Public research institutes and hospital laboratories buy by tender, and they need a benchtop fraction collector for liquid chromatography. It shares the stream from a detector among vessels in round racks that the laboratories already own. Runs go on overnight, so liquid that isn't collected must reach a waste line with nobody there. Tenders ask that the laboratory's own technicians can change worn parts with hand tools, and that spares stay available for ten years.

The racks are up to 290 mm across and stand on a seat 225 mm across. A 22 mm centre hole and a 4 mm hole, 108 mm out, locate them. Vessel centres lie 30 to 135 mm from the rack's centre, at most 35 mm apart, with rims 110 to 145 mm above the seat. The stream comes through 1/16 inch tubing with 10-32 coned fittings. It may be buffer, dilute lye, alcohol or acetonitrile. Spills are common.

The maker machines and assembles in house. It buys from foundries, moulders, sheet-metal, extrusion, spring, rubber, glass, printing and circuit-board firms.

| Need | Target or limit |
|---|---|
| Volume | 1,000 a year |
| Factory cost | 1,200 euros at most |
| Bench space, also while loading | 750 mm deep, 450 wide, 550 high |
| Mass, without rack | 20 kg at most |
| Filled rack | 7 kg at most |
| Change to the next vessel, rack up to 3 kg | within 1 s |
| Placing | within 2 mm of the vessel's centre |
| Flow | up to 50 ml/min at 2 bar, none lost during a change |
| Hand leaning on any guard | 100 N |
| Mains | 100 to 240 V, 100 W at most |
| Safety, surroundings | IEC 61010-1; 4 to 40 °C |

---

**What the racks and the stream ask**

The nozzle must meet any point from 30 to 135 mm from the rack's centre. At 50 ml/min, a one-second change lets 0.83 ml arrive with nowhere to go. A 7 kg rack is the heaviest load, and 3 kg sets the speed.

**Bring the rack to the nozzle**

A gantry could carry the nozzle over a fixed rack. It would keep the rack still, but needs about 270 mm of travel both ways, guides in the splash zone and a tube that flexes at every change. The waste inlet would also have to follow the nozzle or cost it a trip.

I fix the nozzle and move the rack with two vertical axes. A platter turns at the tip of a 150 mm swing arm, and the nozzle stands on the circle that the platter's centre traces. The arm swings 77°. At its outer end the centres are 2 × 150 × sin 38° = 185 mm apart, so the whole rack is covered. The price is that the motors move kilograms instead of grams.

**Motors that stay out of the wet**

A motor under the platter would be simplest, but it sits where tubes break and needs a cable through the pivot. Both motors therefore stand on the base. One drives the hollow pivot post by belt, 84:14. The other drives a shaft inside the post, 70:14, and a 1:1 belt in the arm takes that motion to the platter. Swinging also turns the platter, and the firmware corrects this.

The motors are NEMA 23 steppers of 0.55 N m. At running current I count on 0.28 N m, which gives 0.28 × 6 × 0.9 = 1.5 N m at the swing and 0.28 × 5 × 0.81 = 1.1 N m at the platter.

A 3 kg rack has 3 × (0.15² + 0.145²/2) = 0.10 kg m² about the pivot, and arm and platter add roughly 0.05. At 5 rad/s² that takes 0.75 N m. Among the vessels the sprung waste arm, described below, adds up to 0.5 N m with its friction, so the swing needs about 1.3 N m. Where the platter first meets that arm, it adds about 1.1 N m, which makes 1.9 N m; the motor speeds up on a higher current, which gives 0.39 × 6 × 0.9 = 2.1 N m. A 7 kg rack gets softer ramps.

The slowest change is between inner vessels: 35 mm apart at a radius of 30 mm is 71° of platter. At 120°/s and 10 rad/s² it takes 0.8 s.

One full motor step is 0.3° of swing, or 0.8 mm at the platter's centre, and 0.36° of platter, or 0.8 mm at the outermost vessel. Steppers that home on optical switches can therefore meet the 2 mm. Encoders and brakes would eat into the cost aim, so I leave them out.

**One casting for pivot and column**

The full rack, platter and arm tilt the pivot with about 14 N m, or 21 N m if the load sits 100 mm off the rack's centre. Two 6005 bearings with centres 48 mm apart take 21 / 0.048 = 440 N each, which is little for their size.

What matters more is that pivot and column keep their distance, or the nozzle leaves the circle. Both bores are cut in one clamping in a single A356 chassis. A welded frame would need straightening and the same machining. A pressure die for a plate 467 × 290 mm is too dear at 1,000 a year, so the chassis is sand cast with a 10 mm plate. The arms and the guard are smaller and want 4 to 5 mm walls, so they go into gravity dies.

**A cup that the platter pushes aside**

A valve could send the stream to waste, but it adds wetted volume, wiring and cost. Instead, a cup on a sprung arm stands under the nozzle whenever the platter is away. As the platter swings in, its rim meets a roller on that arm and pushes the cup aside.

The spring is 2 mm wire with five coils of 33 mm mean diameter. It gives about 0.28 N m per radian, so 0.4 N m at the stop and 0.67 N m at the far end. Its acetal foot ring runs 0.3 mm clear of the aluminium round it, so that swelling can't jam it. A 9 mm hose leads from the cup's own spout down the hollow post and under the arm to the rear.

**Holding the stream back**

During a change, a piston draws back in a 10 mm glass cylinder. Its 15 mm stroke stores 78.5 × 15 = 1.18 ml, or 1.4 s at 50 ml/min. That also covers the swing from cup to first vessel: 20° at 50°/s, about 0.6 s with ramps. At 2 bar the piston sees 0.2 × 78.5 = 16 N, and the linear stepper is rated at 40 N.

Up to the nozzle, the wetted parts are glass, PTFE, EPDM, PEEK and a PPS head. A PEEK head would also serve, but the cost aim decides for PPS.

**Setting the head's height**

The nozzle and a drop sensor hang on two 4 mm rods that slide 55 mm through a block. The sensor's underside travels from 100 to 155 mm above the rack's seat. A thumb screw clamps one rod. A ball plunger in the other's grooves carries the head while the screw is open.

**A fence that folds**

The rack goes in from the front, so the guard folds 52° forward about a shaft in the chassis. Friction washers hold it at any angle.

A 100 N hand at mid-rail acts 160 mm above the hinge, which makes 16 N m. The stop pin, 17 mm from the axis, takes 940 N. The spring pin that joins upright and shaft takes 16 / 0.012 = 1.3 kN on each shear face, against 5.6 kN.

**Spills, shells and mains**

The deck is moulded in flame-retardant polypropylene, the tub in flame-retardant PC-ABS. Vacuum-formed sheet needs a cheaper tool, but can't give the screw bosses and collars. Overnight nobody wipes up: acetonitrile could craze a PC-ABS deck, and lye would attack both that and a bare aluminium platter. Polypropylene bears both liquids, and so does the nickel plating on the platter and its hub, whose sizes count after plating.

Polypropylene shrinks by about 1.5%, and the mould is cut for that. It also grows more with warmth than the chassis: 20 °C shifts the furthest bosses by 464 × 0.0001 × 20 = 0.9 mm, and 4.5 mm holes round the 3.5 mm screws allow 1 mm. The moulding's tolerance needs more, so wider holes with washers are still to be drawn. It is less stiff than PC-ABS, but the deck carries only itself and spills, so the walls stay at 4 mm. The first decks get measured for warp.

The recess under the platter falls 2% toward the front and runs out on the deck's slope. It has no drain mouths, since even two of 5 mm would open into the space where the mains parts hang. A lip round the pivot stands 3 mm up inside the arm's skirt.

The 24 V supply and the board hang under the chassis. Each earth wire has its own screw there, and live and neutral run in a sleeve. Two grey cables climb a channel on the column to the piston's motor and the drop sensor.

**Building and mending it**

Bearings go into the chassis first, then the deck. The swing arm is built on the bench with its belt and post, and lowered into the tower. Pulleys, motors, lower belts and electrics follow from below. Then come waste arm, platter, column, delivery arm and guard, with the tub and the rail last.

Slotted brackets slacken the lower belts; the platter's index switch comes off first. For the arm's belt, the platter comes off first, since it covers the tensioner's nut. Then the pivot cap and three screws come out and the arm lifts off its post; then the belt cover and the bearing cup come off below. Bearings, belts, seals and screws are catalogue sizes.

**Check against the brief**

The model that follows doesn't yet have the deck's wider screw holes, the thinner rack pin or the guard's latch that I ask for, and that holds up its release.

- Bench space: met, within 750 × 450 × 550 mm. Depth is about 650 mm with the guard folded and the grey cables counted, and some 700 mm with a mains plug and its cord; width 395 mm, height 490 mm.
- Mass: met, 16.5 kg of 20.
- Racks and vessels: met, but for the rack pin: a 4 m6 dowel is up to 4.012 mm thick and can jam in a 4 mm hole, so its free end must be ground thinner. A 290 mm rack passes the cup's rim by only 6 mm and the raised guard by 8 mm.
- 7 kg rack: to be tested for lost steps.
- Change within 1 s: 0.8 s by calculation; settling to be tested, and lost steps where the platter meets the waste arm.
- Placing within 2 mm: to be tested, once belt play, homing and rack fit are summed with the steps.
- Flow: the stored volume is enough; drips during a change to be tested.
- Waste overnight: the cup catches the stream while the platter is out. A power cut can leave a vessel under the nozzle, so a way to stop the pump then has to be worked out.
- Liquids: the path to the nozzle, the deck and the platter's plating are chosen to suit; to be tested, with spills of acetonitrile and lye left overnight. EPDM rules out hexane and chlorinated solvents.
- 100 N on the guard: pushed toward the machine, the pins hold; the upright's twist, 100 × 0.345 = 35 N m with the hand at the rail's free end, has to be worked out for its open section, then tested. Missed for a hand that presses down: friction holds only about 3.6 N m, so the guard folds. Raised, it needs a latch that a hand releases and that bears 100 × 0.24 = 24 N m, since a hand may press forward as well as down on the rail's corner, 240 mm from the hinge; where the latch fits beside the hinge has to be worked out.
- Mains: the supply takes 100 to 240 V; power to be tested. The supply can deliver 108 W, so the firmware limits the current of each large motor to 2 A while it speeds up, 1.4 A while it runs and 0.9 A while it holds.
- IEC 61010-1 and 4 to 40 °C: to be tested. There is no stop button or guard interlock, and the mains switch that cuts the drives is at the rear; whether the moving platter calls for a guard switch has to be settled before release.
- Hand-tool service: served by the layout and the catalogue parts. Spares for ten years: not shown; suppliers must commit to the motors, sensors and castings.
- Factory cost: not costed; it needs quotes first. The sand-cast chassis, open-loop steppers, sprung cup and PPS head serve it.

One weak spot remains. The chassis's 14 mm motor posts hold a 14.9 mm ball at the root, fed through 10 mm of plate. That is just two thirds, so the first casting gets sectioned. The legs, column socket and hinge lug are thicker and need risers of their own.

design.py (build123d, millimetres) builds the pieces and their assembly, and ends with product, the parts list, where each made piece names the folder of its shop programs. Its other words: bodies: what moves as one, the first standing still; joins: how the copies of a body hold; joints: a tree, each at 0 in the pose drawn; after: joints that move first; holds_by: the pair that keeps a setting, or hand, or load; stops: copies that meet at the end of a range; couples: gears, screws, belts and cables; followers: pushed along until they touch; springs: their two ends; cables: drawn only; order: each copy with the way it comes from, and how far; show: about six seconds of the product at work; in_place: wound, tied or threaded where it sits; carries: the load of its use; yearly: how many are made in a year; spec: the ratings, loads, sizes and flows of such a product; turn: leaves its place by turning; drives: what moves each axis; tools: tool points with their payload. Part 1 of 4:

FILE: design.py
"""Benchtop fraction collector: a swing arm and a platter bring each tube under a fixed nozzle."""
import math
from functools import cache

from build123d import *

# x runs from the deck's rear edge to the guard, y across from the deck's middle; every *_Z is a height above the bench.


def polar(radius, angle, about=(0, 0)):
    return about[0] + radius * math.cos(math.radians(angle)), about[1] + radius * math.sin(math.radians(angle))


def turned_by(points, angle, about=(0, 0)):
    """Points of a frame that stands at about and is turned by angle."""
    return [polar(y, angle + 90, polar(x, angle, about)) for x, y in points]


def grid(x, y):
    return [(i * x, j * y) for i in (-1, 1) for j in (-1, 1)]


# ---- Axes
PIVOT = (280, 149)  # A1
SWING_L, SWING_ANGLE, SWING_RANGE = 150, -56, (-70, 7)
TIP = polar(SWING_L, SWING_ANGLE, PIVOT)  # A2
COLUMN = (40, -128)
DELIVERY_L, DELIVERY_ANGLE = 218, 45
NOZZLE = polar(DELIVERY_L, DELIVERY_ANGLE, COLUMN)  # on the circle that A2 traces
STROKE = 15  # A3

# ---- Shop sizes
PITCH = {2.5: 0.45, 3: 0.5, 4: 0.7, 5: 0.8, 6: 1, 8: 1.25, 4.83: 0.79}  # 4.83 is 10-32 UNF
CLEAR = {2.5: 2.9, 3: 3.4, 4: 4.5, 5: 5.5, 6: 6.6, 8: 9}
STOCK, CAST_DRAFT, CAST_WALL, LEAD_IN = 1.5, 2, 4, 0.4
TIGHT = 0.02  # seats of the bearings' outer rings and of dowels
KNURL = 0.1  # a knurled spigot over its hole
B6005, B6001, B688 = (25, 47, 12, 32), (12, 28, 8, 17.1), (8, 16, 5, 10.6)  # ball bearings: bore, outside, width, inner ring

# ---- Tub
SHELL_WALL = 4
TUB_X, TUB_HALF, TUB_Z, TUB_CORNER, TUB_DRAFT, TUB_EDGE = (9, 495), 151, 8, 26, 2.5, 3
BAND_X, BAND_STEP, TUB_BULGE_R, TUB_BULGE_BLEND, TUB_LAP = (80, 423), 2.5, 47, 40, 3
FLOOR_Z = TUB_Z + SHELL_WALL
FEET, FOOT, FOOT_SEAT = [(x, y) for x in (98, 458) for y in (-126, 126)], (20, 10), 2.8
REAR_NOTCH, GUARD_NOTCH = (-116, 84, 22), (385, 401, 57)  # from, to, sill
VENTS, VENT = [(330 + 8 * i, -20) for i in range(13)], (2.5, 60)  # beside the supply, under which the floor is closed

# ---- Deck
DECK_REAR, DECK_HALF, DECK_FRONT, DECK_CORNERS, DECK_DRAFT, DECK_EDGE = -3, 165, (533, 532, 509), (13, 20), 1.5, 3
DECK_ARCH, RIM_ARCH = (100, 104, 3600), (120, 80.5, 5800)  # x and height of the crown, radius
DECK_BULGE_R, DECK_BULGE_BLEND, COLLAR_Z, COLLAR_R, COLLAR_BLEND, COLLAR_LIP_Z, COLLAR_BORE = 56, 20, 113, 52, 4, 118, 66
GROOVE_X, GROOVE_W, GROOVE_DEPTH = 94, 7, 4
HUMP, HUMP_Z, HUMP_DRAFT, HUMP_EDGE, HUMP_BLEND = [(21, 0, 14), (156, 0, 74), (156, 126, 14), (21, 126, 14)], 132, 8, 6, 5
RECESS = [(144, -79, 6), (470, -79, 6), (470, 84, 6), (163, 84, 6), (160, 45, 40), (146, 18, 40)]
RECESS_FLOOR, RECESS_FALL = (144, -79, 99), (0.02, 0.02)  # a corner of the floor, its fall along x and y
HOSE_RIB = (2, 12, 136, 119)  # x, from y, to y, top
COLUMN_PAD_R, COLUMN_PAD_Z, COLUMN_PAD_BORE = 34, 107.5, 42
DECK_BOSSES, DECK_BOSS_D, DECK_PILOT = [(150, -132), (330, -132), (445, -85), (455, 20), (172, 136), (36, 135)], 9, 2.8
DECK_SCREW, DECK_TIP_ROOM = (3.5, 19), 0.8

# ---- Chassis
CHASSIS_X, CHASSIS_HALF, CHASSIS_Z, CHASSIS_TOP_Z, PAD_Z, SPOT_Z, SPOT_D = (13.5, 482), 145, 66, 76, 64.5, 73.5, 12
TOWER_R, TOWER_Z, TOWER_FOOT_Z, TOWER_THROAT, TOWER_SCREW_Z = 31, 122, 59, 41, 92
SOCKET_R, SOCKET_Z, LEG_R, RIB_W, RIB_Z = 20, 108, 11, 7, 85
CHASSIS_RIBS = [(COLUMN, PIVOT), (COLUMN, (40, 110)), ((58, -112), (360, -112)), (PIVOT, (360, -112))]
TOOLING_HOLES, DATUM_EDGE = [(110, -60), (420, -55), (420, 120), (190, 100)], (90, -143)  # the edge: from x, at y
MOTOR_WINDOW, CABLE_WINDOWS, CABLE_WINDOW_D = (-34, 32, -32, 32), [(140, 24), (352, 36)], 18  # a motor's window reaches further toward the pivot

# ---- Belts: HTD 3M, 9 wide
BELT_PITCH, BELT_W, BELT_BACK, BELT_LAND, TOOTH_H = 3, 9, 0.8, 0.38, 1.15
PULLEY_FACE, PULLEY_FLANGE, PULLEY_HUB_L = 10.3, 1.2, 7.5
PULLEY_W = PULLEY_FACE + 2 * PULLEY_FLANGE
SWING_BELT, TURN_BELT, ARM_BELT = (84, 14, 184), (70, 14, 118), (30, 30, 132)  # teeth: first pulley, second pulley, belt
SWING_BELT_ANGLE, TURN_BELT_ANGLE = -156, -28
IDLER, IDLER_ON_BELT = (5, 16, 11, 8), (66, -12)  # keeps the swing belt off the tub's wall: bore, outside, width, sleeve
TENSIONER_X, THROW = 80, 2.5  # a ball bearing on an eccentric tightens the arm belt


def pitch_radius(teeth):
    return teeth * BELT_PITCH / (2 * math.pi)


def belt_laps(belt, span, *idler):
    """Clockwise from the first pulley, for each wheel: centre, pitch radius, where the belt meets it, wrap, straight run to the next.
    An idler, (place, diameter), runs on the belt's back."""
    wheels = [((0, 0), pitch_radius(belt[0])), ((span, 0), pitch_radius(belt[1]))] + [(at, -d / 2 - BELT_BACK) for at, d in idler]
    runs = [(math.degrees(math.atan2(b[1] - a[1], b[0] - a[0]) + math.acos((ra - rb) / math.dist(a, b))), math.sqrt(math.dist(a, b) ** 2 - (ra - rb) ** 2))
            for (a, ra), (b, rb) in zip(wheels, wheels[1:] + wheels[:1])]
    return [(at, radius, meets, math.copysign(1, radius) * (meets - leaves) % 360, run) for (at, radius), (meets, _), (leaves, run) in zip(wheels, runs[-1:] + runs, runs)]


def taut(belt, layout, size):
    """The size, near the one given, at which the wheels of layout(size) take up the belt; and its laps then."""
    slack = lambda at: belt[2] * BELT_PITCH - sum(abs(radius) * math.radians(wrap) + run for _, radius, _, wrap, run in belt_laps(belt, *layout(at)))
    for _ in range(8):
        size -= 0.01 * slack(size) / (slack(size + 0.01) - slack(size))
    return size, belt_laps(belt, *layout(size))


SWING_SPAN, SWING_LAPS = taut(SWING_BELT, lambda span: (span, (IDLER_ON_BELT, IDLER[1])), 190)
TURN_SPAN, TURN_LAPS = taut(TURN_BELT, lambda span: (span,), 110)
TENSIONER_Y, ARM_LAPS = taut(ARM_BELT, lambda y: (SWING_L, ((TENSIONER_X, y), B6001[1])), -9)

# ---- Motors: NEMA 23 flange
MOTOR_S, MOTOR_L, MOTOR_HOLES, MOTOR_PILOT, MOTOR_SHAFT, MOTOR_SHAFT_L, MOTOR_FLANGE = 56.4, 41, grid(23.57, 23.57), 38.1, 6.35, 21, 5
PINION_GAP = 2
SWING_MOTOR, TURN_MOTOR = polar(SWING_SPAN, SWING_BELT_ANGLE, PIVOT), polar(TURN_SPAN, TURN_BELT_ANGLE, PIVOT)
BRACKET_T, BRACKET_X, BRACKET_HALF, BRACKET_NOSE, BRACKET_SLOTS = 3, (-64, 53), 28.5, (-49, 15), grid(42, 22)
BELT_SLACKEN, BELT_TIGHTEN = 5, 2  # a motor slides so far toward the pivot, for its belt to pass the flanges, and so far away
SWING_PULLEY_Z, TURN_PULLEY_Z = 42.3, 13.5
SWING_BELT_Z, TURN_BELT_Z = SWING_PULLEY_Z + PULLEY_W / 2, TURN_PULLEY_Z + PULLEY_HUB_L + PULLEY_W / 2
TURN_MOTOR_Z = TURN_BELT_Z + PULLEY_W / 2 + PULLEY_HUB_L + PINION_GAP
IDLER_AT, IDLER_Z = turned_by([IDLER_ON_BELT], SWING_BELT_ANGLE, PIVOT)[0], SWING_BELT_Z - IDLER[2] / 2

# ---- Pivot
PIVOT_BEARING_Z = (62, 110)
POST_Z, POST_FLANGE_Z, POST_TOP_Z, POST_FLANGE_D, POST_BORE, POST_THREAD = 35.2, 127, 132, 72, 12, (25, 1.5)
POST_SCREWS, POST_COUNTERBORE = [polar(30, a) for a in (-70, 70, 180)], (7.5, 2.5)
POST_KEY, POST_KEYWAY, POST_KEY_Z, POST_KEY_R, NUT_D, NUT_L = (8, 7, 12), (8, 7, 20), 51.6, 8.5, 38, 7  # DIN 6885 key, KM5 nut
POST_RELIEF = (SWING_PULLEY_Z - 0.5, 2.5, 22.6)  # height, width, root
VANE_T, VANE_R, VANE_W, VANE_ANGLE, BUFFER_R, BUFFER_D, BUFFER_CORE = 3, 57, 18, -65, 50, 14, (6.4, 10, 10)
VANE_Z = SWING_PULLEY_Z + PULLEY_W
BUFFER_OFF = math.degrees(math.asin((VANE_W + BUFFER_D) / 2 / BUFFER_R)) + 1
BUFFERS = [polar(BUFFER_R, VANE_ANGLE + a, PIVOT) for a in (SWING_RANGE[0] - BUFFER_OFF, SWING_RANGE[1] + BUFFER_OFF)]
FLAG_T, FLAG_R, FLAG_SCREWS = 1, 42, [(0, -26), (0, 26)]
FLAG_Z = TURN_PULLEY_Z + PULLEY_HUB_L + PULLEY_W
SWITCH_HOLES, SWITCH_EAR, SWITCH_REACH = [(0, -9), (0, 9)], 3, 16
SWING_SWITCH_R, SWING_SWITCH_ANGLE, TURN_SWITCH_R = 66, VANE_ANGLE - 1, 53  # the vane stays in the beam up to the outer buffer
SHIM_L, INNER_SHAFT_Z, INNER_ANGLE, FLAT_DEPTH, END_FLOAT = 1.5, (13.5, 153), -100, 0.5, 0.2
ARM_PULLEY_Z = POST_TOP_Z + SHIM_L
ARM_BELT_Z = ARM_PULLEY_Z + PULLEY_HUB_L + PULLEY_W / 2
TENSIONER_SCREW, TENSIONER_STUD, ECCENTRIC_COLLAR, ECCENTRIC_L = (TENSIONER_X + THROW, TENSIONER_Y), (4, 25), (16.5, 1.5), 10
TENSIONER_Z = ARM_BELT_Z + B6001[2] / 2 + ECCENTRIC_COLLAR[1]

# ---- Swing arm and platter
ARM_BOSS_R, ARM_TIP_R, ARM_SKIRT_Z, ARM_Z, ARM_TOP_Z, ARM_HUB_R, ARM_HUB_Z = 44, 34.5, 115, 122, 163, 20, 170
PIVOT_CAP, INDEX_LINE = (84, 3, 1), (-20, 32, 1.5, 0.8)  # the cap: diameter, height, edge; its line: from, to, width, depth
POST_SCREW_SEAT = ARM_TOP_Z - POST_COUNTERBORE[1]
PIVOT_OPENING, PIVOT_CAP_SUNK, PIVOT_CAP_GROOVE, PIVOT_CAP_POCKET = 44, 4.5, (41.5, -3.1, -1), 1.8
TIP_CUP_Z, TIP_REGISTER, TIP_BEARING_Z = 104, (62, 3), (108, 156)
TIP_SCREWS, TIP_COUNTERBORE, TIP_THROAT, TIP_SUMP_Z, TIP_DRAIN = [polar(25, a) for a in (-105, 0, 105)], (6.5, 4), 23, 106.5, 12
TIP_SEAT, WAVE_WASHER = B6001[1] + 0.02, (23, 27.6, 0.3, 1.4)  # the upper bearing slides in its seat, under a washer: bore, outside, sheet, fitted height
SKIRT_END, TIP_TAP, COVER_TAP, PLATTER_TAP, SHAFT_TAP = 28, (3, 10), (3, 8), (3, 5.5), (5, 10)  # threads and their depths
COVER_SCREWS, COVER_T = [(x, y * side) for x, y in ((56, 27), (104, 25.5)) for side in (-1, 1)], 1.5
PLATTER_D, PLATTER_Z, PLATTER_FLOOR_Z, PLATTER_RIM_Z, PLATTER_RIM_W = 235, 175.5, 184.5, 189.5, 1.5
HUB_D, HUB_Z, HUB_FLANGE_D, HUB_FLANGE_Z, HUB_BORE, HUB_SEAT_Z = 22, 196, 64, 171, 17, 186
HUB_SCREWS, HUB_KEY, HUB_KEY_Z, HUB_KEY_R = [polar(26, a) for a in (0, 120, 240)], (4, 3, 8), 169, 4.2
HUB_CAP_RIM = (18.4, 0.8)
HUB_KEYWAY, HUB_CAP_SUNK, HUB_CAP_ROOM, HUB_CAP_BAND, PRY_NOTCH = (4.03, 7.5), 4.5, (15, 3.5), (-3.7, -2.7), (4, 1)
RACK_PIN, PLATTER_ANGLE = (108, 4, 14, 6), 160  # radius, diameter, length, sunk

# ---- Column
COLUMN_D, COLUMN_WALL, COLUMN_BORE, COLUMN_Z, COLUMN_TOP_Z = 48, 6, 38, 154.5, 450
JOURNAL_D, SPIGOT_Z, SPIGOT_TOP_Z, SPIGOT_COLLAR, SPIGOT_TAP = 25, 74, 215, (43, 3), (8, 18)
SPIGOT_DOWEL, SPIGOT_DOWEL_R = (4, 16), 8.25
CLOCK_PIN, CLOCK_SLOT, CLOCK_PIN_Z, CLOCK_PIN_R = (4, 10), 4.03, (161.5, 391.5), (13.5, 19)  # dowels that clock the column on the spigot and the arm on the column
CLOCK_SLOT_Z = [z + CLOCK_PIN[0] / 2 + 0.5 for z in CLOCK_PIN_Z]
CHANNEL_ANGLE, CHANNEL_Z, CHANNEL_W, CHANNEL_H, CHANNEL_WALL, CHANNEL_SLIT = 168, (157, 370), 16, 7.5, 1.5, 5.6
CHANNEL_SCREW_Z, COLUMN_SCREW_Z = (230, 350), (170, 200)

# ---- Waste arm
WASTE_ANGLE, WASTE_RANGE, WASTE_L, WASTE_HALF, WASTE_WALL, WASTE_BLEND = 50.5, (-5.5, 46), 211, 12, 5, 1.5
WASTE_HUB_R, WASTE_Z, WASTE_FLANGE_R, WASTE_FLANGE_Z, WASTE_HUB_Z = 25.5, 111.5, 32, 116, 154
WASTE_TOP, WASTE_UNDER = [(0, 151), (27, 151), (82, 171.5), (WASTE_L, 174)], [(0, 117), (27, 117), (82, 143), (130, 152), (190, 155), (WASTE_L, 155)]
POST_BOSS_R, POST_SEAT_Z, LEVER_ANGLE, LEVER_W, ROLLER_BOSS_R, ROLLER_BOSS_Z = 17.5, 174, -66, 11, 9, (152, 169.5)
ROLLER_D, ROLLER_Z, ROLLER_TOP_Z, ROLLER_EDGE = 33, 171, 187.5, 4
ROLLER_BEARING_Z, ROLLER_ROOM, ROLLER_LIP, ROLLER_PIN_D = 173, (13, 10), 15.6, 6
CUP_AT = polar(WASTE_L, WASTE_ANGLE, COLUMN)
TIP_ALONG, TIP_ACROSS = turned_by([(TIP[0] - CUP_AT[0], TIP[1] - CUP_AT[1])], -WASTE_ANGLE - LEVER_ANGLE)[0]
LEVER_L = TIP_ALONG - math.sqrt(((PLATTER_D + ROLLER_D) / 2) ** 2 - TIP_ACROSS ** 2)  # the roller touches the platter
ROLLER_ON_ARM = polar(LEVER_L, LEVER_ANGLE, (WASTE_L, 0))
ROLLER_AT = polar(LEVER_L, WASTE_ANGLE + LEVER_ANGLE, CUP_AT)
CHAMBER_D, CHAMBER_Z, BUSH, RING_NECK_Z = 38, 134, (25, 28, 20), 115
RING_NECK_D, RING_ARBOR = CHAMBER_D - 0.6, (29, CHAMBER_Z - 1)  # the foot ring's neck runs clear of the arm; the spring's arbor: diameter, top
STOP_R, STOP_PIN, STOP_Z, STOP_LUG, TRACK_Z, COIL_PRELOAD = 23.5, (5, 20), 94.5, (29.5, 6.5), 115, 90  # the lug: reach, half width
COIL_R, COIL_WIRE, COIL_TURNS, COIL_PITCH, COIL_BEND, COIL_Z, COIL_LEGS, COIL_LEG_ANGLE = 16.5, 2, 5, 2.4, 3, 118.5, (7, 7), 50
LEG_HOLE = (COIL_WIRE + 0.2, 8, 3)  # diameter, depth, countersink
CUP_POST_D, CUP_POST_FLANGE, CUP_POST_Z, CUP_POST_TOP_Z, CUP_POST_SPIGOT, CUP_POST_BORE = (30.5, 24.6), (37, 3), 156, 272, 20, 14
CUP_Z, CUP_RIM_Z, CUP_RIM, CUP_WALL, CUP_TAPER = 265.5, 283, (18.5, -2.5), 2, 0.6  # rim: radius, offset
CUP_GROOVE, CUP_SPOUT, HOSE_SLOT, POST_SCREW_Z = (22.2, 267.5, 269.6), (7.2, 4.6, 15), (10, 173), 166  # the spout: outside, bore, length; the slot: width, top
HOSE_NOTCH = (40, 14, 131)  # along the arm, width, top
HOSE_D, HOSE_GRIPS, GRIP_GAP, GRIP_R = 9, [(140, 160), (80, 152)], 7.8, 4  # pairs of ribs pinch the hose in the arm: along the arm and height, gap, radius

# ---- Delivery arm
BOSS_R, DELIVERY_Z, BOSS_TOP_Z, DELIVERY_TOP_Z, DELIVERY_HALF, DELIVERY_END, END_WALL, DELIVERY_DRAFT = 34, 388, 458, 450, 23, 180, 12, 1.5
SHELF_Z, SHELF_R, NOSE_R, NOSE_Z, GUSSET, NOSE_SCREW_Z, NOSE_SCREW_SEAT = 392, 27, 24, 373, (143, 190), 381, (6, 21)  # the seat: diameter, from the nozzle
WINDOW = (156, 415.5, 30, 23, 4)  # middle along the arm, height, length, depth, corner
SIDE_HOLE = (44, 400, 8)  # in the far wall: along the arm, height, diameter
CAP_D, CAP_T, BOSS_BLEND, SHELF_BLEND, BOSS_SCREW_Z, BOSS_SCREW_ANGLES = 54, 2, 18, 6, 402, (165, 125)
TRAY_X, TRAY_HALF, TRAY_DEPTH, TRAY_WALL, TRAY_SCREWS = (46, 140), 11, 7, 2, [(68, -16), (68, 16)]

# ---- Accumulator; sizes run along the delivery arm
ACC_Z, ACC_HEAD, ACC_SPIGOT, ACC_SEAT, ACC_SCREW_X = 415.5, (34, 11), (28, 11), 178, 172
OUTLET, INLET = (180, 185.7, 20), (270, 184, 0)  # 10-32 ports: angle round the axis, mouth, lean to the front
PORT_THREAD, PORT_CONE, PORT_POCKET = 5, 40, (1.65, 1.5)  # 10-32 coned port for 1/16 inch tubing: full thread, the seat's angle, the tube's pocket
PORT_RELIEF = 2  # the cone's last half millimetre is drilled so wide
FITTING, FITTING_TIP = (4.83, 11.8, 9, 7, 4), 1.8  # thread, length under the head, head, its length, tail
GLASS, BARREL_D, BARREL_X, BARREL_THREAD, PISTON_L = (14, 10, 32), 26, (132, 174), (22, 1), 14
GLASS_END, PISTON_END, PASSAGE, BARREL_WINDOW = ACC_SEAT - 0.1, ACC_SEAT - 0.2, (1.2, 2.5), (148, 164, 11)  # the passages: diameter, off the axis
PISTON_GROOVE, FACE_GROOVE, PISTON_TAP, BARREL_NECK_X, BARREL_TAP = (7.5, 8.5, 10.5), (1.5, 1.2), (3, 7), 165, 8
HEAD_GLAND = (16.4, 2.1)  # for the O-ring round the glass: diameter, width
LINEAR_MOTOR = (26, 34, 12)  # diameter, length, threaded nose

# ---- Dispensing head; plan sizes are from the nozzle, square to the base
BLOCK_D, BLOCK_TOP_Z, BLOCK_SPIGOT_D, BLOCK_Z = 35, 407, 28, 374
RODS, ROD_D, ROD_TOP_Z, HEAD_RANGE = [(-5.5, -9.5), (-5.5, 9.5)], 4, 470, (-50, 5)
STOP_SLEEVE = (ROD_D + 0.05, 5, ROD_TOP_Z - BLOCK_TOP_Z + HEAD_RANGE[0])  # stops the drop sensor 2 above the cup's rim
BLOCK_ROOM, LOCK_THREAD_L, ROD_TAP = (10, 18), 11, (2.5, 5.5)
NOTCH_PITCH, NOTCH_DEPTH, NOTCH_R, NOTCH_Z = 2.5, 0.3, 1.3, (382, 462)
PLUNGER_Z, PLUNGER_ANGLE, PLUNGER_GAP = 394.5, -10, 0.2  # the ball plunger goes in behind the lock screw's head, and stands so far off the rod
BALL_PLUNGER_D = 4  # thread, M
BALL_PLUNGER_L = 9  # body length, without the nose
BALL_PLUNGER_NOSE = 2.5  # ball diameter
BALL_PLUNGER_S = 0.8  # stroke; the nose stands out as far
BALL_PLUNGER_SLOT = 0.6  # screwdriver slot's width; 0 with a hexagon socket
BALL_PLUNGER_HEX = 0  # hexagon socket across flats; 0 with a slot
BALL_PLUNGER_DEEP = 0.7  # depth of the slot or socket
LOCK_Z, LOCK_D, LOCK_T, LOCK_ANGLE, LOCK_L = 401.5, 16, 5, -50, 28
CARRIER_Z, CARRIER_T, LINK_T, COLLAR_L, CAPILLARY_HOLE = 357, 2, 1.5, 10, (-2, -1.5, 2.5)
SENSOR_X, SENSOR_HALF, SENSOR_Z, SENSOR_GAP, SENSOR_WALL, SENSOR_SCREWS = (-22, 4), 18, 335, (-5, 5), 1.5, [(-14, -9), (-14, 9)]
CARRIER_X, CARRIER_HALF, TAB_X, TAB_H = (-22, 7), 14, (-1, 14), 11
NOZZLE_D, NOZZLE_L, NOZZLE_FLANGE = 8, 12, (10, 1.5)

# ---- Guard
GUARD_Y, UPRIGHT_DEPTH, UPRIGHT_Z, RAIL_Z, RAIL_WALL, RAIL_DEPTH = -190, 20, 56, 213, 4.5, 16
UPRIGHT_FOOT, UPRIGHT_NECK, UPRIGHT_END = (369, 416), (397, 434), 505
RAIL_TOP, RAIL_TOP_FALL, RAIL_BOTTOM_RISE = (400, 249), (0.066, 0), (0.02, -0.006)
RAIL_PLAN, RAIL_CORNER, RAIL_TIP_ANGLE, RAIL_TIP_W = [(567, GUARD_Y), (554, -20), (534, 165)], 28, 43, 4
RAIL_SCREWS = [(411, 227), (487, 227)]

# ---- Guard's hinge: the guard folds forward to let the rack in
HINGE_X, HINGE_Z, GUARD_RANGE = 393, 66, (0, 52)
HINGE_BUSH, HINGE_SOCKET, HINGE_THREAD, HINGE_FLATS = (12, 14, 10), 15.5, (10, 1.5), 10
LUG_Y, LUG_HALF, LUG_Z, LUG_WINDOW = (-136.5, -106.5), 15, (41, 80), (26, -68)  # the window: half width, far end
STOP_DISC, STOP_FLAT, STOP_NOTCH, GUARD_STOP, GUARD_STOP_R, GUARD_STOP_SUNK = (40, 6), 6.5, (10.5, 5), (6, 20), 17, 13  # the notch: floor, corner
FRICTION, KEYED_T, DISC_SPRING = (12.2, 26, 1.5), 3, (10.2, 20, 0.8, 0.95)  # the spring: bore, outside, thickness, fitted height
HINGE_Y = (GUARD_Y + UPRIGHT_DEPTH - HINGE_SOCKET, -85)
KEYED_Y = LUG_Y[1] + FRICTION[2]
HINGE_STEPS = (LUG_Y[0] - FRICTION[2] - HINGE_Y[0], KEYED_Y + KEYED_T - 0.6 - HINGE_Y[0])  # along the shaft: the disc's face, the journal's end
SPRING_PIN_D = 4  # nominal diameter: that of the drilled hole
SPRING_PIN_L = 20  # length
SPRING_PIN_WALL = 0.8  # wall thickness
SPRING_PIN_CHAMFER = 0.75  # length of the tapered ends
SPRING_PIN_SLOT = 0.48  # slot width, fitted

# ---- Electrics
SUPPLY_AT, SUPPLY_SIZE, SUPPLY_HOLES = (238, -58), (129, 97, 30), grid(52.5, 38.5)
SUPPLY_PLATE, SUPPLY_PLATE_Z, SUPPLY_PLATE_HOLES = (118, 123, 2), 62.5, grid(40, 55.5)
BOARD_AT, BOARD_SIZE, BOARD_T, BOARD_Z, BOARD_HOLES = (75, -42), (120, 100), 1.6, 56, grid(50, 45)
PANEL_X, PANEL_Y, PANEL_Z, PANEL_T, PANEL_TAP = 13.5, (-124, 98), (16, 84), 1.5, (4, 10)  # it reaches up behind the deck's rim
PANEL_SCREWS = [(y, (CHASSIS_Z + CHASSIS_TOP_Z) / 2) for y in (-107, -15, 77)]
INLET_AT, INLET_CUT, EARTH_STUD, RELIEFS, RELIEF_HOLE = (45, 40), (47.5, 27.5), (10, 24), [(-106, 48), (-106, 33)], (8, 7.3)  # y and height on the panel
SOCKETS_Y, SOCKET_CUT, SOCKET_PEGS, LAMP_Y = (-62, -40), (17, 15), (7.65, 11.43), -20  # RJ45; pegs: from the edge, apart
EARTH_POINTS, TAG_T, LOCK_WASHER = [(58, 118), (160, -22), (26, 112)], 0.8, (4.3, 8, 0.5)  # for the inlet, the supply and the connector plate
BOOT_X, BOOT_WALL, BOOT_GRIP, BOOT_HOLES = (6, 44), 1.6, 0.8, [(-15, 8.5), (16, 3)]  # behind the plate; its holes: from its middle, diameter
MAINS_SLEEVE, CLIP_AT, CLIP_Z, CLIP = 8, (168, 12), 25, (12, 17, 10, 1.2)  # the P-clip: from the lead to its screw and to its end, width, band
SWITCH_LEAD, LEAD_CLIP_AT = 2.5, (328, 60)  # a second P-clip holds the home switches' leads up, off the turn belt


# ======== Shapes that many pieces use
def outline(corners):
    """A face through corners (x, y) or (x, y, radius)."""
    with BuildSketch() as face:
        Polygon(*[c[:2] for c in corners], align=None)
        for x, y, radius in (c for c in corners if len(c) > 2 and c[2]):
            fillet(face.vertices().sort_by_distance((x, y, 0))[0], radius)
    flat = face.face()
    return flat if flat.normal_at().Z > 0 else -flat


def oblong(x0, x1, y0, y1, radius=0):
    return outline([(x0, y0, radius), (x1, y0, radius), (x1, y1, radius), (x0, y1, radius)])


def prism(face, z0, z1, draft=0, edge=0):
    """The face laid at z0 and drawn to z1, narrowing by draft, its far edge rounded."""
    face = Pos(0, 0, z0) * (face if z1 > z0 else -face)
    with BuildPart() as part:
        extrude(face, amount=abs(z1 - z0), taper=draft)
        if edge:
            fillet(part.faces().sort_by(Axis.Z)[-1 if z1 > z0 else 0].edges(), edge)
    return part.part


def boss(at, radius, z0, z1, draft=CAST_DRAFT):
    """A round boss with that radius at z0, narrowing toward z1."""
    plane = Plane((*at, z0), z_dir=(0, 0, z1 - z0))
    return Solid.make_cone(radius, radius - abs(z1 - z0) * math.tan(math.radians(draft)), abs(z1 - z0), plane)


def rod(start, along, d, length):
    return Solid.make_cylinder(d / 2, length, Plane(start, z_dir=along))


def bore(at, d, z0, z1):
    return rod((*at, z0), (0, 0, z1 - z0), d, abs(z1 - z0))


def core_size(d):
    return round((d - PITCH[d]) * 20) / 20


def drilled_depth(d, depth):
    return depth + 2 * PITCH[d]


def tapped(start, along, d, depth):
    """A blind tapped hole: the thread, and the drilled hole beyond it."""
    return rod(start, along, d, depth).fuse(rod(start, along, core_size(d), drilled_depth(d, depth)))


def revolved(profile, base=0):
    """The solid that a profile of (diameter, z) or (diameter, z, radius) sweeps about Z; base becomes z = 0."""
    section = Plane.XZ * outline([(d / 2, z - base, *radius) for d, z, *radius in profile])
    with BuildPart() as part:
        revolve(section, Axis.Z)
    return part.part


def sleeve(inner, outer, length, edge=0.2):
    """A ring or pin with its edges broken."""
    end = [(inner, edge), (inner + 2 * edge, 0)] if inner else [(0, 0)]
    end += [(outer - 2 * edge, 0), (outer, edge)]
    return revolved(end + [(d, length - z) for d, z in reversed(end)])


def side_view(corners, half):
    """An outline of (x, z) corners, drawn half to each side of the XZ plane."""
    return Solid.extrude(Plane.XZ.offset(-half) * outline(corners), (0, -2 * half, 0))


def arch_z(arch, x):
    crown_x, crown_z, radius = arch
    return crown_z - radius + math.sqrt(radius ** 2 - (x - crown_x) ** 2)


def under_arch(arch, lift=0):
    """All that lies below an arch that runs along the base."""
    ends = [(x, arch_z(arch, x) + lift) for x in (-120, 260, 640)]
    with BuildPart() as part:
        with BuildSketch(Plane.XZ):
            with BuildLine():
                ThreePointArc(*ends)
                Polyline(ends[2], (640, -80), (-120, -80), ends[0])
            make_face()
        extrude(amount=320, both=True)
    return part.part


def above_plane(point, fall):
    """All that lies above a plane through point that falls by (along x, along y)."""
    plane = Plane(point, x_dir=(1, 0, -fall[0]), z_dir=(*fall, 1))
    return Solid.extrude(plane * oblong(-700, 700, -700, 700), plane.z_dir * 200)


def key_shape(key):
    """A round-ended key that stands along Z, from x = 0 outward."""
    with BuildPart() as part:
        with BuildSketch(Plane.YZ):
            SlotOverall(key[2], key[0], rotation=90)
        extrude(amount=key[1])
    return part.part


# ======== Base
def bulged(face, radius, blend):
    """The face with a round bulge about the pivot, blended into its side."""
    with BuildSketch() as plan:
        add(face)
        with Locations(PIVOT):
            Circle(radius)
        fillet([v for v in plan.vertices() if abs(math.dist((v.X, v.Y), PIVOT) - radius) < 0.01 and abs(v.Y - face.bounding_box().max.Y) < 0.01], blend)
    return plan.face()


@cache
def tub_body(wall=0):
    """The tub as a solid; with wall, the room in it."""
    top = 90 + wall
    grow = (top - TUB_Z) * math.tan(math.radians(TUB_DRAFT)) - wall
    half, corner, step = TUB_HALF + grow, TUB_CORNER + grow, 8
    middle = bulged(oblong(BAND_X[0] - 20, BAND_X[1] + 20, BAND_STEP - half, half - BAND_STEP, step), TUB_BULGE_R + grow, TUB_BULGE_BLEND - grow)
    with BuildPart() as body:
        add(prism(middle, top, TUB_Z + wall, TUB_DRAFT, TUB_EDGE - wall / 4))
        for end, band in ((TUB_X[0] - grow, BAND_X[0] + grow + 2), (TUB_X[1] + grow, BAND_X[1] - grow - 2)):
            add(prism(outline([(end, -half, corner), (band, -half, step), (band, half, step), (end, half, corner)]), top, TUB_Z + wall, TUB_DRAFT, TUB_EDGE - wall / 4))
    return body.part


def foot_seats():
    return [boss(at, FOOT[0] / 2 + 0.5, TUB_Z - 1, FOOT[1]) for at in FEET]


def tub_openings():
    """Notches for the connector plate and the guard's shaft, vents, and holes for the feet's screws."""
    flare = lambda a, b, sill: [(a, sill), (b, sill), (b + 4, sill + 80), (a - 4, sill + 80)]
    rear = Solid.extrude(Plane.YZ.offset(-10) * outline(flare(*REAR_NOTCH)), (30, 0, 0))
    guard = Solid.extrude(Plane.XZ.offset(140) * outline(flare(*GUARD_NOTCH)), (0, -30, 0))
    vents = [prism(oblong(x - VENT[0] / 2, x + VENT[0] / 2, y - VENT[1] / 2, y + VENT[1] / 2, 1), FLOOR_Z + 1, TUB_Z - 1, 2) for x, y in VENTS]
    return [rear, guard, *vents, *[boss(at, CLEAR[4] / 2 + 0.2, FLOOR_Z + 1, TUB_Z - 1) for at in FEET]]


def make_tub():
    with BuildPart() as tub:
        add(tub_body())
        add(tub_body(SHELL_WALL), mode=Mode.SUBTRACT)
        add(under_arch(RIM_ARCH, TUB_LAP), mode=Mode.INTERSECT)
        add(tub_openings(), mode=Mode.SUBTRACT)
        add(foot_seats(), mode=Mode.SUBTRACT)
    return tub.part


def deck_plan(wall):
    rear, half = DECK_REAR + wall, DECK_HALF - wall
    front = [(x - wall, y) for x, y in zip(DECK_FRONT, (-half, 0, half))]
    with BuildSketch() as plan:
        with BuildLine():
            ThreePointArc(*front)
            Polyline(front[2], (rear, half), (rear, -half), front[0])
        make_face()
        corners = plan.vertices().sort_by(Axis.X)
        fillet(corners[:2], DECK_CORNERS[0] - wall)
        fillet(plan.vertices().sort_by(Axis.X)[-2:], DECK_CORNERS[1] - wall)
    return bulged(plan.face(), DECK_BULGE_R - wall, DECK_BULGE_BLEND + wall)


def spill_recess(wall):
    x, y, z = RECESS_FLOOR
    with BuildPart() as dish:
        add(prism(grown(outline(RECESS), wall + 1), 108, 82 - wall, 8))
        add(above_plane((x, y, z - wall), RECESS_FALL), mode=Mode.INTERSECT)
        fillet(dish.faces().sort_by(Axis.Z)[0].edges(), 2.5 + wall)
    return dish.part


@cache
def deck_body(wall=0):
    """The deck as a solid; with wall, the room under it."""
    low, edge = 58 - wall, max(DECK_EDGE - wall, 1)
    with BuildPart() as body:
        add(prism(deck_plan(wall), low, 115, DECK_DRAFT))
        add(under_arch(DECK_ARCH, -wall), mode=Mode.INTERSECT)
        fillet(body.faces().sort_by(Axis.Z)[-1].edges(), edge)
        # hump over the swing motor
        add(prism(grown(outline(HUMP), 1.5 - wall), 92 - wall, HUMP_Z - wall, HUMP_DRAFT, HUMP_EDGE - wall))
        fillet(body.edges(Select.NEW), HUMP_BLEND + wall)
        # spill recess, which runs out on the deck's slope
        add(spill_recess(wall), mode=Mode.SUBTRACT)
        # collar under the swing arm, pad under the column
        add(Pos(*PIVOT) * revolved(collar_profile(wall)))
        fillet(body.edges(Select.NEW).sort_by(SortBy.LENGTH)[-1], COLLAR_BLEND + wall)
        add(Pos(*COLUMN) * revolved([(0, 95 - wall), (2 * (COLUMN_PAD_R + 0.5 - wall), 95 - wall), (2 * (COLUMN_PAD_R - 0.5 - wall), COLUMN_PAD_Z - wall, 1), (0, COLUMN_PAD_Z - wall)]))
        # a groove down each side
        for side in (-1, 1):
            inner = side * (DECK_HALF - GROOVE_DEPTH - 1.5 - wall)
            add(prism(oblong(GROOVE_X - GROOVE_W / 2 - 0.8 - wall, GROOVE_X + GROOVE_W / 2 + 0.8 + wall, *sorted((inner, side * 180)), 3 + wall), 110, low - 1, DECK_DRAFT), mode=Mode.SUBTRACT)
    return body.part


def grown(face, by):
    return Face(face.outer_wire().offset_2d(by)) if by else face


def collar_profile(wall):
    outside, lip = 2 * (COLLAR_R - wall), COLLAR_BORE + 8
    if wall:
        return [(0, 80), (outside + 1.6, 80), (outside - 1, COLLAR_Z - wall, 2), (0, COLLAR_Z - wall)]
    return [(0, 84), (outside + 1.6, 84), (outside - 1, COLLAR_Z, 6), (lip, COLLAR_Z), (lip - 0.6, COLLAR_LIP_Z), (0, COLLAR_LIP_Z)]


@cache
def deck_outside():
    x, y0, y1, top = HOSE_RIB
    with BuildPart() as deck:
        add(deck_body())
        add(prism(oblong(x - 2.2, x + 2.2, y0, y1, 2), 100, top, 1.5, 1))  # keeps the waste hose behind the hump
    return deck.part


def stop_lug(grow, z0, z1):
    """The chassis's lug for the waste arm's stop pin; grown, its way through the deck."""
    reach, half = [size + grow for size in STOP_LUG]
    return Pos(*COLUMN) * prism(oblong(0, reach, -half, half, half - 1), z0, z1, 1.2)


@cache
def deck_inside():
    with BuildPart() as room:
        add(deck_body(SHELL_WALL))
        add([boss(PIVOT, COLLAR_BORE / 2 + 0.3, 105, COLLAR_LIP_Z + 1), boss(COLUMN, COLUMN_PAD_BORE / 2 + 0.3, 100, COLUMN_PAD_Z + 1)])
        add(stop_lug(0.9, 94, COLUMN_PAD_Z + 1))
    return room.part


def make_deck():
    floor = lambda x: max(arch_z(DECK_ARCH, x) - SHELL_WALL + 0.5, PAD_Z + DECK_SCREW[1] + DECK_TIP_ROOM)  # of a screw's hole
    with BuildPart() as deck:
        add(deck_outside())
        add(deck_inside(), mode=Mode.SUBTRACT)
        add(under_arch(RIM_ARCH), mode=Mode.SUBTRACT)
        add([boss(at, DECK_BOSS_D / 2, 105, SPOT_Z, 0.7) & deck_outside() for at in DECK_BOSSES])
        add([boss(at, DECK_PILOT / 2, SPOT_Z, floor(at[0]), 0.55) for at in DECK_BOSSES], mode=Mode.SUBTRACT)
    return deck.part


# ======== Swing arm: origin on the pivot, x toward the platter
def arm_plan(wall):
    lean = math.degrees(math.acos((ARM_BOSS_R - ARM_TIP_R) / SWING_L))
    big, small = [[polar(radius - wall, a, at) for a in angles] for radius, at, angles in ((ARM_BOSS_R, (0, 0), (lean, 180, -lean)), (ARM_TIP_R, (SWING_L, 0), (-lean, 0, lean)))]
    with BuildSketch() as plan:
        with BuildLine():
            ThreePointArc(*big)
            Line(big[2], small[0])
            ThreePointArc(*small)
            Line(small[2], big[0])
        make_face()
    return plan.face()


def swing_parting():
    """All that lies under the swing arm as cast: the skirt reaches lower than the beam."""
    return side_view([(-120, 60), (260, 60), (260, ARM_Z - STOCK), (32, ARM_Z - STOCK), (26, ARM_SKIRT_Z), (-120, ARM_SKIRT_Z)], 120)


@cache
def swing_outside():
    with BuildPart() as arm:
        add(prism(arm_plan(0), ARM_SKIRT_Z - 1, ARM_TOP_Z, CAST_DRAFT, 2))
        add(boss((SWING_L, 0), ARM_HUB_R, ARM_TOP_Z - 1, ARM_HUB_Z, 3))
    return arm.part


@cache
def swing_inside():
    ceiling = ARM_TOP_Z - CAST_WALL
    with BuildPart() as room:
        add(prism(arm_plan(CAST_WALL), ARM_SKIRT_Z - 2, ceiling, CAST_DRAFT, 2))
        lugs = [(at, 0, POST_FLANGE_Z + 1) for at in POST_SCREWS] + [((x + SWING_L, y), SWING_L, ARM_Z - STOCK - 3) for x, y in TIP_SCREWS] + [(at, at[0], ARM_Z - STOCK - 3) for at in COVER_SCREWS]
        for (x, y), from_x, z in lugs:  # screw lugs, each tied to the wall
            away = math.degrees(math.atan2(y, x - from_x))
            add(Pos(x, y) * Rot(0, 0, away) * prism(oblong(-5.5, 20, -5.5, 5.5, 5), ceiling + 1, z, 1.5), mode=Mode.SUBTRACT)
        add([boss((SWING_L, 0), ARM_HUB_R - 2, ceiling + 1, TIP_BEARING_Z[1] - STOCK, 3), boss(TENSIONER_SCREW, 8.8, ceiling + 1, TENSIONER_Z - STOCK, 3)], mode=Mode.SUBTRACT)
        add([boss((SWING_L, 0), 10, TIP_BEARING_Z[1] - STOCK - 1, ARM_HUB_Z + 1, 3), boss((0, 0), PIVOT_OPENING / 2 - STOCK + 0.2, ceiling - 1, ARM_TOP_Z + 1, 3)])
    return room.part


def make_swing_arm():
    tip, up, seat = (SWING_L, 0), (0, 0, 1), TIP_BEARING_Z[1]
    with BuildPart() as arm:
        add(swing_outside())
        add([swing_inside(), swing_parting()], mode=Mode.SUBTRACT)
        add(side_view([(SKIRT_END, 110), (200, 110), (200, ARM_Z), (SKIRT_END, ARM_Z)], 60), mode=Mode.SUBTRACT)  # face for the cover and the bearing cup
        add(bore((0, 0), POST_FLANGE_D, 110, POST_TOP_Z), mode=Mode.SUBTRACT)
        add(bore(tip, TIP_REGISTER[0], 110, ARM_Z + TIP_REGISTER[1]), mode=Mode.SUBTRACT)
        add([bore(tip, TIP_SEAT, 150, seat + B6001[2] + WAVE_WASHER[3]), bore(tip, TIP_THROAT, 150, ARM_HUB_Z + 1)], mode=Mode.SUBTRACT)
        add([bore(TENSIONER_SCREW, 20, 145, TENSIONER_Z), bore(TENSIONER_SCREW, TENSIONER_STUD[0] + 0.1, 145, ARM_HUB_Z)], mode=Mode.SUBTRACT)
        add([bore(at, d, z, ARM_HUB_Z) for at in POST_SCREWS for d, z in ((CLEAR[4], POST_TOP_Z), (POST_COUNTERBORE[0], POST_SCREW_SEAT))], mode=Mode.SUBTRACT)
        add(revolved([(0, 158), (PIVOT_OPENING, 158), (PIVOT_OPENING, ARM_TOP_Z - LEAD_IN), (PIVOT_OPENING + 2 * LEAD_IN + 2, ARM_TOP_Z + 1), (0, ARM_TOP_Z + 1)]), mode=Mode.SUBTRACT)
        add([tapped((x + SWING_L, y, ARM_Z + TIP_REGISTER[1]), up, *TIP_TAP) for x, y in TIP_SCREWS], mode=Mode.SUBTRACT)
        add([tapped((*at, ARM_Z), up, *COVER_TAP) for at in COVER_SCREWS], mode=Mode.SUBTRACT)
    return arm.part


def make_belt_cover():
    with BuildPart() as cover:
        with BuildSketch():
            add(arm_plan(1))
            add(oblong(44, SWING_L - 18, -60, 60), mode=Mode.INTERSECT)
            with Locations((SWING_L, 0)):
                Circle(ARM_TIP_R + 0.5, mode=Mode.SUBTRACT)
            with Locations(COVER_SCREWS):
                Circle(CLEAR[3] / 2, mode=Mode.SUBTRACT)
        extrude(amount=COVER_T)
    return cover.part


def pivot_cap_blank():
    (d, high, edge), (root, low, top), spigot, end = PIVOT_CAP, PIVOT_CAP_GROOVE, PIVOT_OPENING - 0.1, -PIVOT_CAP_SUNK
    return revolved([(0, end), (spigot - 0.8, end), (spigot, end + LEAD_IN), (spigot, low), (root, low), (root, top), (spigot, top), (spigot, 0), (d, 0), (d, high, edge), (0, high)])

def make_pivot_cap():
    """z = 0 lies on the arm. It covers the post's screws, whose heads clock it; under it the belt is guided onto its pulley."""
    (start, end, width, depth), high = INDEX_LINE, PIVOT_CAP[1]
    with BuildPart() as cap:
        add(pivot_cap_blank())
        add([bore(at, POST_COUNTERBORE[0], 0, PIVOT_CAP_POCKET) for at in POST_SCREWS], mode=Mode.SUBTRACT)
        with BuildSketch(Plane.XY.offset(high)):
            with Locations(((start + end) / 2, 0)):
                SlotCenterToCenter(end - start, width)
        extrude(amount=-depth, mode=Mode.SUBTRACT)
    return cap.part


def make_eccentric():
    """z = 0 lies on the arm's boss. Its stud comes out on top of the arm, where a key sets the belt's tension and a nut locks it."""
    (collar, thick), seat = ECCENTRIC_COLLAR, B6001[0] + 0.01
    with BuildPart() as eccentric:
        add(revolved([(0, 0), (collar, 0), (collar, thick), (seat, thick), (seat, ECCENTRIC_L - LEAD_IN), (seat - 0.8, ECCENTRIC_L), (0, ECCENTRIC_L)]))
        add(bore((THROW, 0), TENSIONER_STUD[0], 0, ECCENTRIC_L), mode=Mode.SUBTRACT)
    return eccentric.part


def make_bearing_cup():
    d, register, seat, top = 2 * ARM_TIP_R - 0.6, TIP_REGISTER[0], TIP_BEARING_Z[0], ARM_Z + TIP_REGISTER[1] - 0.3
    with BuildPart() as cup:
        add(revolved([(TIP_DRAIN, TIP_CUP_Z), (d, TIP_CUP_Z, 2), (d, ARM_Z), (register - 0.04, ARM_Z), (register - 0.04, top - LEAD_IN), (register - 0.84, top), (B6001[1] + 0.8, top),
                      (B6001[1] - TIGHT, top - LEAD_IN), (B6001[1] - TIGHT, seat), (TIP_THROAT, seat), (TIP_THROAT, TIP_SUMP_Z), (TIP_DRAIN, TIP_SUMP_Z)], TIP_CUP_Z))
        add([bore(at, CLEAR[3], 0, 30) for at in TIP_SCREWS] + [bore(at, TIP_COUNTERBORE[0], 0, TIP_COUNTERBORE[1]) for at in TIP_SCREWS], mode=Mode.SUBTRACT)
    return cup.part


def make_platter():
    d, inside, (radius, pin, _, sunk) = PLATTER_D, PLATTER_D - 2 * PLATTER_RIM_W, RACK_PIN
    floor = PLATTER_FLOOR_Z - PLATTER_Z
    with BuildPart() as platter:
        add(revolved([(HUB_D, PLATTER_Z), (d - 1, PLATTER_Z), (d, PLATTER_Z + 0.5), (d, PLATTER_RIM_Z - 0.3), (d - 0.6, PLATTER_RIM_Z), (inside, PLATTER_RIM_Z),
                      (inside - 7, PLATTER_FLOOR_Z), (HUB_D, PLATTER_FLOOR_Z)], PLATTER_Z))
        add(bore((radius, 0), pin - TIGHT, floor - sunk, floor + 1), mode=Mode.SUBTRACT)
        add([tapped((*at, 0), (0, 0, 1), *PLATTER_TAP) for at in HUB_SCREWS], mode=Mode.SUBTRACT)
    return platter.part


def make_platter_hub():
    foot, d = TIP_BEARING_Z[1] + B6001[2], HUB_D - 0.03
    with BuildPart() as hub:
        add(revolved([(B6001[0], foot), (B6001[3], foot), (20, foot + 2), (20, HUB_FLANGE_Z), (HUB_FLANGE_D, HUB_FLANGE_Z), (HUB_FLANGE_D, PLATTER_Z), (d, PLATTER_Z), (d, HUB_Z - 0.8),
                      (d - 1.6, HUB_Z), (HUB_BORE, HUB_Z), (HUB_BORE, HUB_SEAT_Z), (B6001[0], HUB_SEAT_Z)], foot))
        add(prism(oblong(0, HUB_KEYWAY[1], -HUB_KEYWAY[0] / 2, HUB_KEYWAY[0] / 2), 0, HUB_SEAT_Z - foot), mode=Mode.SUBTRACT)
        add([bore(at, CLEAR[3], 0, 20) for at in HUB_SCREWS], mode=Mode.SUBTRACT)
        add(prism(oblong(0, HUB_D, -PRY_NOTCH[0] / 2, PRY_NOTCH[0] / 2), HUB_Z - foot, HUB_Z - foot - PRY_NOTCH[1]), mode=Mode.SUBTRACT)  # for a fingernail under the cap's rim
    return hub.part


def make_hub_cap():
    """z = 0 is the underside of its rim, by which it is prised out; a narrow band on its thin skirt grips with about 30 N."""
    (room, deep), (rim, thick), (low, high), grip, skirt, end = HUB_CAP_ROOM, HUB_CAP_RIM, HUB_CAP_BAND, HUB_BORE + KNURL, HUB_BORE - 0.2, -HUB_CAP_SUNK
    with BuildPart() as cap:
        add(revolved([(room, end), (HUB_BORE - 0.6, end), (grip, low), (grip, high), (skirt, high), (skirt, 0), (rim, 0), (rim, thick - 0.3), (rim - 0.6, thick), (0, thick), (0, end + deep), (room, end + deep)]))
    return cap.part


# ======== Column
def open_slot(width, top):
    """A round-ended slot through the +x side, from below z = 0 up to top."""
    return Solid.extrude(Plane.YZ * outline([(-width / 2, -1), (width / 2, -1), (width / 2, top - width / 2), (-width / 2, top - width / 2)]), (30, 0, 0)) + rod((0, 0, top - width / 2), (1, 0, 0), width, 30)


def clock_hole(upper, heading, base):
    """The seat of the lower (0) or upper (1) clocking dowel, from outside: start, way, diameter, length."""
    outside = (COLUMN_BORE, COLUMN_D)[upper] / 2
    return (*polar(outside, heading), CLOCK_PIN_Z[upper] - base), (*polar(-1, heading), 0), CLOCK_PIN[0] - TIGHT, 8


def make_column():
    """x points to the cable channel."""
    collar, out, tube, seat = SPIGOT_COLLAR, (1, 0, 0), COLUMN_D - 2 * COLUMN_WALL, COLUMN_D - 0.04
    with BuildPart() as column:
        add(revolved([(collar[0] + 0.4, COLUMN_Z), (COLUMN_D - 0.6, COLUMN_Z), (COLUMN_D, COLUMN_Z + 0.3), (COLUMN_D, DELIVERY_Z - 1), (seat, DELIVERY_Z - 0.5), (seat, COLUMN_TOP_Z - 0.8), (seat - 1.6, COLUMN_TOP_Z),
                      (tube, COLUMN_TOP_Z), (tube, SPIGOT_TOP_Z + 2), (COLUMN_BORE, SPIGOT_TOP_Z + 1), (COLUMN_BORE, COLUMN_Z + collar[1] + LEAD_IN), (COLUMN_BORE + 0.8, COLUMN_Z + collar[1]), (collar[0] + 0.4, COLUMN_Z + collar[1])], COLUMN_Z))
        add([rod((15, 0, z - COLUMN_Z), out, d, 10) for heights, d in ((COLUMN_SCREW_Z, 5), (CHANNEL_SCREW_Z, 2.5)) for z in heights], mode=Mode.SUBTRACT)
        add([open_slot(CLOCK_SLOT, CLOCK_SLOT_Z[0] - COLUMN_Z), rod(*clock_hole(1, DELIVERY_ANGLE - CHANNEL_ANGLE, COLUMN_Z))], mode=Mode.SUBTRACT)
    return column.part


def channel_section():
    half, slit, wall, high = CHANNEL_W / 2, CHANNEL_SLIT / 2, CHANNEL_WALL, CHANNEL_H
    side = [(0, half), (high - 1, half), (high, half - 1), (high, slit), (high - wall, slit), (high - wall, half - wall), (wall, half - wall)]
    return side + [(x, -y) for x, y in reversed(side)]


def make_cable_channel():
    with BuildPart() as channel:
        extrude(outline(channel_section()), amount=CHANNEL_Z[1] - CHANNEL_Z[0])
        add([rod((-1, 0, z - CHANNEL_Z[0]), (1, 0, 0), CLEAR[2.5], 4) for z in CHANNEL_SCREW_Z], mode=Mode.SUBTRACT)
    return channel.part


def make_column_cap():
    grip, room = COLUMN_BORE + KNURL, COLUMN_BORE - 5
    with BuildPart() as cap:
        add(revolved([(room, -5), (COLUMN_BORE - 1, -5), (grip, -4), (grip, 0), (CAP_D - 0.6, 0), (CAP_D - 0.6, CAP_T), (CAP_D - 1.8, CAP_T + 0.6), (0, CAP_T + 0.6), (0, 0), (room, 0)]))
    return cap.part


# ======== Waste arm: origin on the column's axis, x toward the cup
def waste_beam(half, lift, x0, x1):
    """The cranked beam: it narrows upward from its underside, and lift lowers its back."""
    lean, height = math.tan(math.radians(CAST_DRAFT)), lambda line, x: next(a[1] + (b[1] - a[1]) * (x - a[0]) / (b[0] - a[0]) for a, b in zip(line, line[1:]) if x <= b[0])
    back = [(x0, height(WASTE_TOP, x0) - lift), *[(x, z - lift, 20) for x, z in WASTE_TOP if x0 + 6 < x < x1 - 6], (x1, height(WASTE_TOP, x1) - lift)]
    section = outline([(-half - 30 * lean, 110), (half + 30 * lean, 110), (half - 40 * lean, 180), (-half + 40 * lean, 180)])
    with BuildPart() as beam:
        add(side_view([(x0 - 2.5, 110), *back, (x1 + 2.5, 110)], 30))
        extrude(Plane.YZ.offset(x0 - 5) * section, amount=x1 - x0 + 10, mode=Mode.INTERSECT)
        fillet([e for e in beam.edges() if abs(e.center().Y) > 1 and e.bounding_box().min.Z > 135], 1.5)
    return beam.part


def waste_parting():
    """All that lies under the waste arm as cast."""
    under = side_view([(-90, 50), (330, 50), (330, ROLLER_BOSS_Z[0]), (ROLLER_ON_ARM[0] - 10, ROLLER_BOSS_Z[0]), *WASTE_UNDER[::-1], (-12, WASTE_Z - STOCK), (-90, WASTE_Z - STOCK)], 130)
    return under - boss((0, 0), WASTE_FLANGE_R + 3, 135, WASTE_Z - STOCK, 5)


def roller_lever():
    with BuildPart() as lever:
        add(prism(oblong(0, LEVER_L, -LEVER_W / 2 - 0.5, LEVER_W / 2 + 0.5), 145, 180, CAST_DRAFT))
        add(side_view([(-1, 140), (LEVER_L + 1, 140), (LEVER_L + 1, ROLLER_BOSS_Z[1] - 2.5), (-1, POST_SEAT_Z + 0.5)], 20), mode=Mode.INTERSECT)
        fillet([e for e in lever.edges() if e.length > 40 and e.center().Z > 160], WASTE_BLEND)
    return lever.part


@cache
def waste_outside():
    foot = WASTE_Z - STOCK - 1
    with BuildPart() as arm:
        add(revolved([(0, foot), (2 * WASTE_FLANGE_R + 0.6, foot), (2 * WASTE_FLANGE_R, WASTE_FLANGE_Z, 1.5), (2 * WASTE_HUB_R + 1.4, WASTE_FLANGE_Z, 1.5), (2 * WASTE_HUB_R - 1, WASTE_HUB_Z + STOCK), (0, WASTE_HUB_Z + STOCK)]))
        add(waste_beam(WASTE_HALF, 0.3, 10, WASTE_L - 5))
        fillet([e for e in arm.edges(Select.NEW) if e.center().Z > WASTE_FLANGE_Z + 4], WASTE_BLEND)
        add(boss((WASTE_L, 0), POST_BOSS_R + 0.4, 145, POST_SEAT_Z + STOCK))
        fillet([e for e in arm.edges(Select.NEW) if e.center().Z > 150], WASTE_BLEND)
        add(Pos(WASTE_L, 0) * Rot(0, 0, LEVER_ANGLE) * roller_lever())
        add(boss(ROLLER_ON_ARM, ROLLER_BOSS_R + 0.5, 145, ROLLER_BOSS_Z[1] + STOCK))
    return arm.part


def hose_ribs():
    """Half-round ribs on both walls of the channel; the hose is pushed up between them."""
    reach = 20
    root = GRIP_R + reach * math.tan(math.radians(CAST_DRAFT))
    return [boss((x, side * (GRIP_GAP / 2 + GRIP_R)), root, z + reach, z - reach) for x, z in HOSE_GRIPS for side in (-1, 1)]


@cache
def waste_inside():
    x, width, top = HOSE_NOTCH
    notch = Solid.extrude(Plane.XZ * outline([(x - width / 2 - 1, 108), (x + width / 2 + 1, 108), (x + width / 2, top + 3, 6), (x - width / 2, top + 3, 6)]), (0, 16, 0))
    with BuildPart() as room:
        add(waste_beam(WASTE_HALF - WASTE_WALL, WASTE_WALL, WASTE_HUB_R + 4, WASTE_L - 6))
        add(hose_ribs(), mode=Mode.SUBTRACT)
        add(notch)
        add(revolved([(0, 100), (CHAMBER_D - 2, 100), (CHAMBER_D - 4.5, CHAMBER_Z - STOCK, 2), (BUSH[1] - 3, CHAMBER_Z - STOCK), (BUSH[1] - 4.5, WASTE_HUB_Z + 3), (0, WASTE_HUB_Z + 3)]))
        add(boss((WASTE_L, 0), CUP_POST_SPIGOT / 2 - 1, 140, POST_SEAT_Z + 3))
    return room.part


def stop_track():
    """The angles of the track's two ends, seen from the waste arm."""
    play = math.degrees(0.2 / STOP_R)
    return -WASTE_ANGLE - WASTE_RANGE[1] + play, -WASTE_ANGLE - WASTE_RANGE[0] - play


def make_waste_arm():
    post = (WASTE_L, 0)
    with BuildPart() as arm:
        add(waste_outside())
        add([waste_inside(), waste_parting()], mode=Mode.SUBTRACT)
        add([bore((0, 0), 2 * WASTE_FLANGE_R + 4, 100, WASTE_Z), bore((0, 0), 2 * WASTE_HUB_R + 2, WASTE_HUB_Z, 160)], mode=Mode.SUBTRACT)
        add([bore((0, 0), CHAMBER_D, 100, CHAMBER_Z), bore((0, 0), BUSH[1], 100, 160)], mode=Mode.SUBTRACT)
        add([bore(post, 2 * POST_BOSS_R + 2, POST_SEAT_Z, 180), bore(post, CUP_POST_SPIGOT, 140, 180)], mode=Mode.SUBTRACT)
        add([bore(ROLLER_ON_ARM, 2 * ROLLER_BOSS_R + 2, ROLLER_BOSS_Z[1], 180), bore(ROLLER_ON_ARM, ROLLER_PIN_D, 140, 180)], mode=Mode.SUBTRACT)
        with BuildSketch(Plane.XY.offset(TRACK_Z)):  # the stop pin's track
            SlotArc(Edge.make_circle(STOP_R, start_angle=stop_track()[0], end_angle=stop_track()[1]), STOP_PIN[0] + 0.4)
        extrude(amount=WASTE_Z - TRACK_Z, mode=Mode.SUBTRACT)
        add(place(coil_leg(1), CHAMBER_Z) * leg_hole(), mode=Mode.SUBTRACT)
        add(rod((WASTE_L + 5, 0, POST_SCREW_Z), (1, 0, 0), 5, 15), mode=Mode.SUBTRACT)  # set screw for the cup post
    return arm.part


def coil_leg(end):
    """Where the lower (0) or upper (1) leg of the return spring stands, seen from the waste arm."""
    reach = COIL_BEND * (1 - math.sin(math.atan(COIL_PITCH / (2 * math.pi * COIL_R))))
    return turned_by([(COIL_R, reach if end else -reach)], COIL_LEG_ANGLE)[0]


def leg_hole():
    """For a leg of the return spring, from z = 0 up."""
    d, deep, mouth = LEG_HOLE
    return revolved([(0, 0), (mouth, 0), (d, (mouth - d) / 2), (d, deep), (0, deep)])
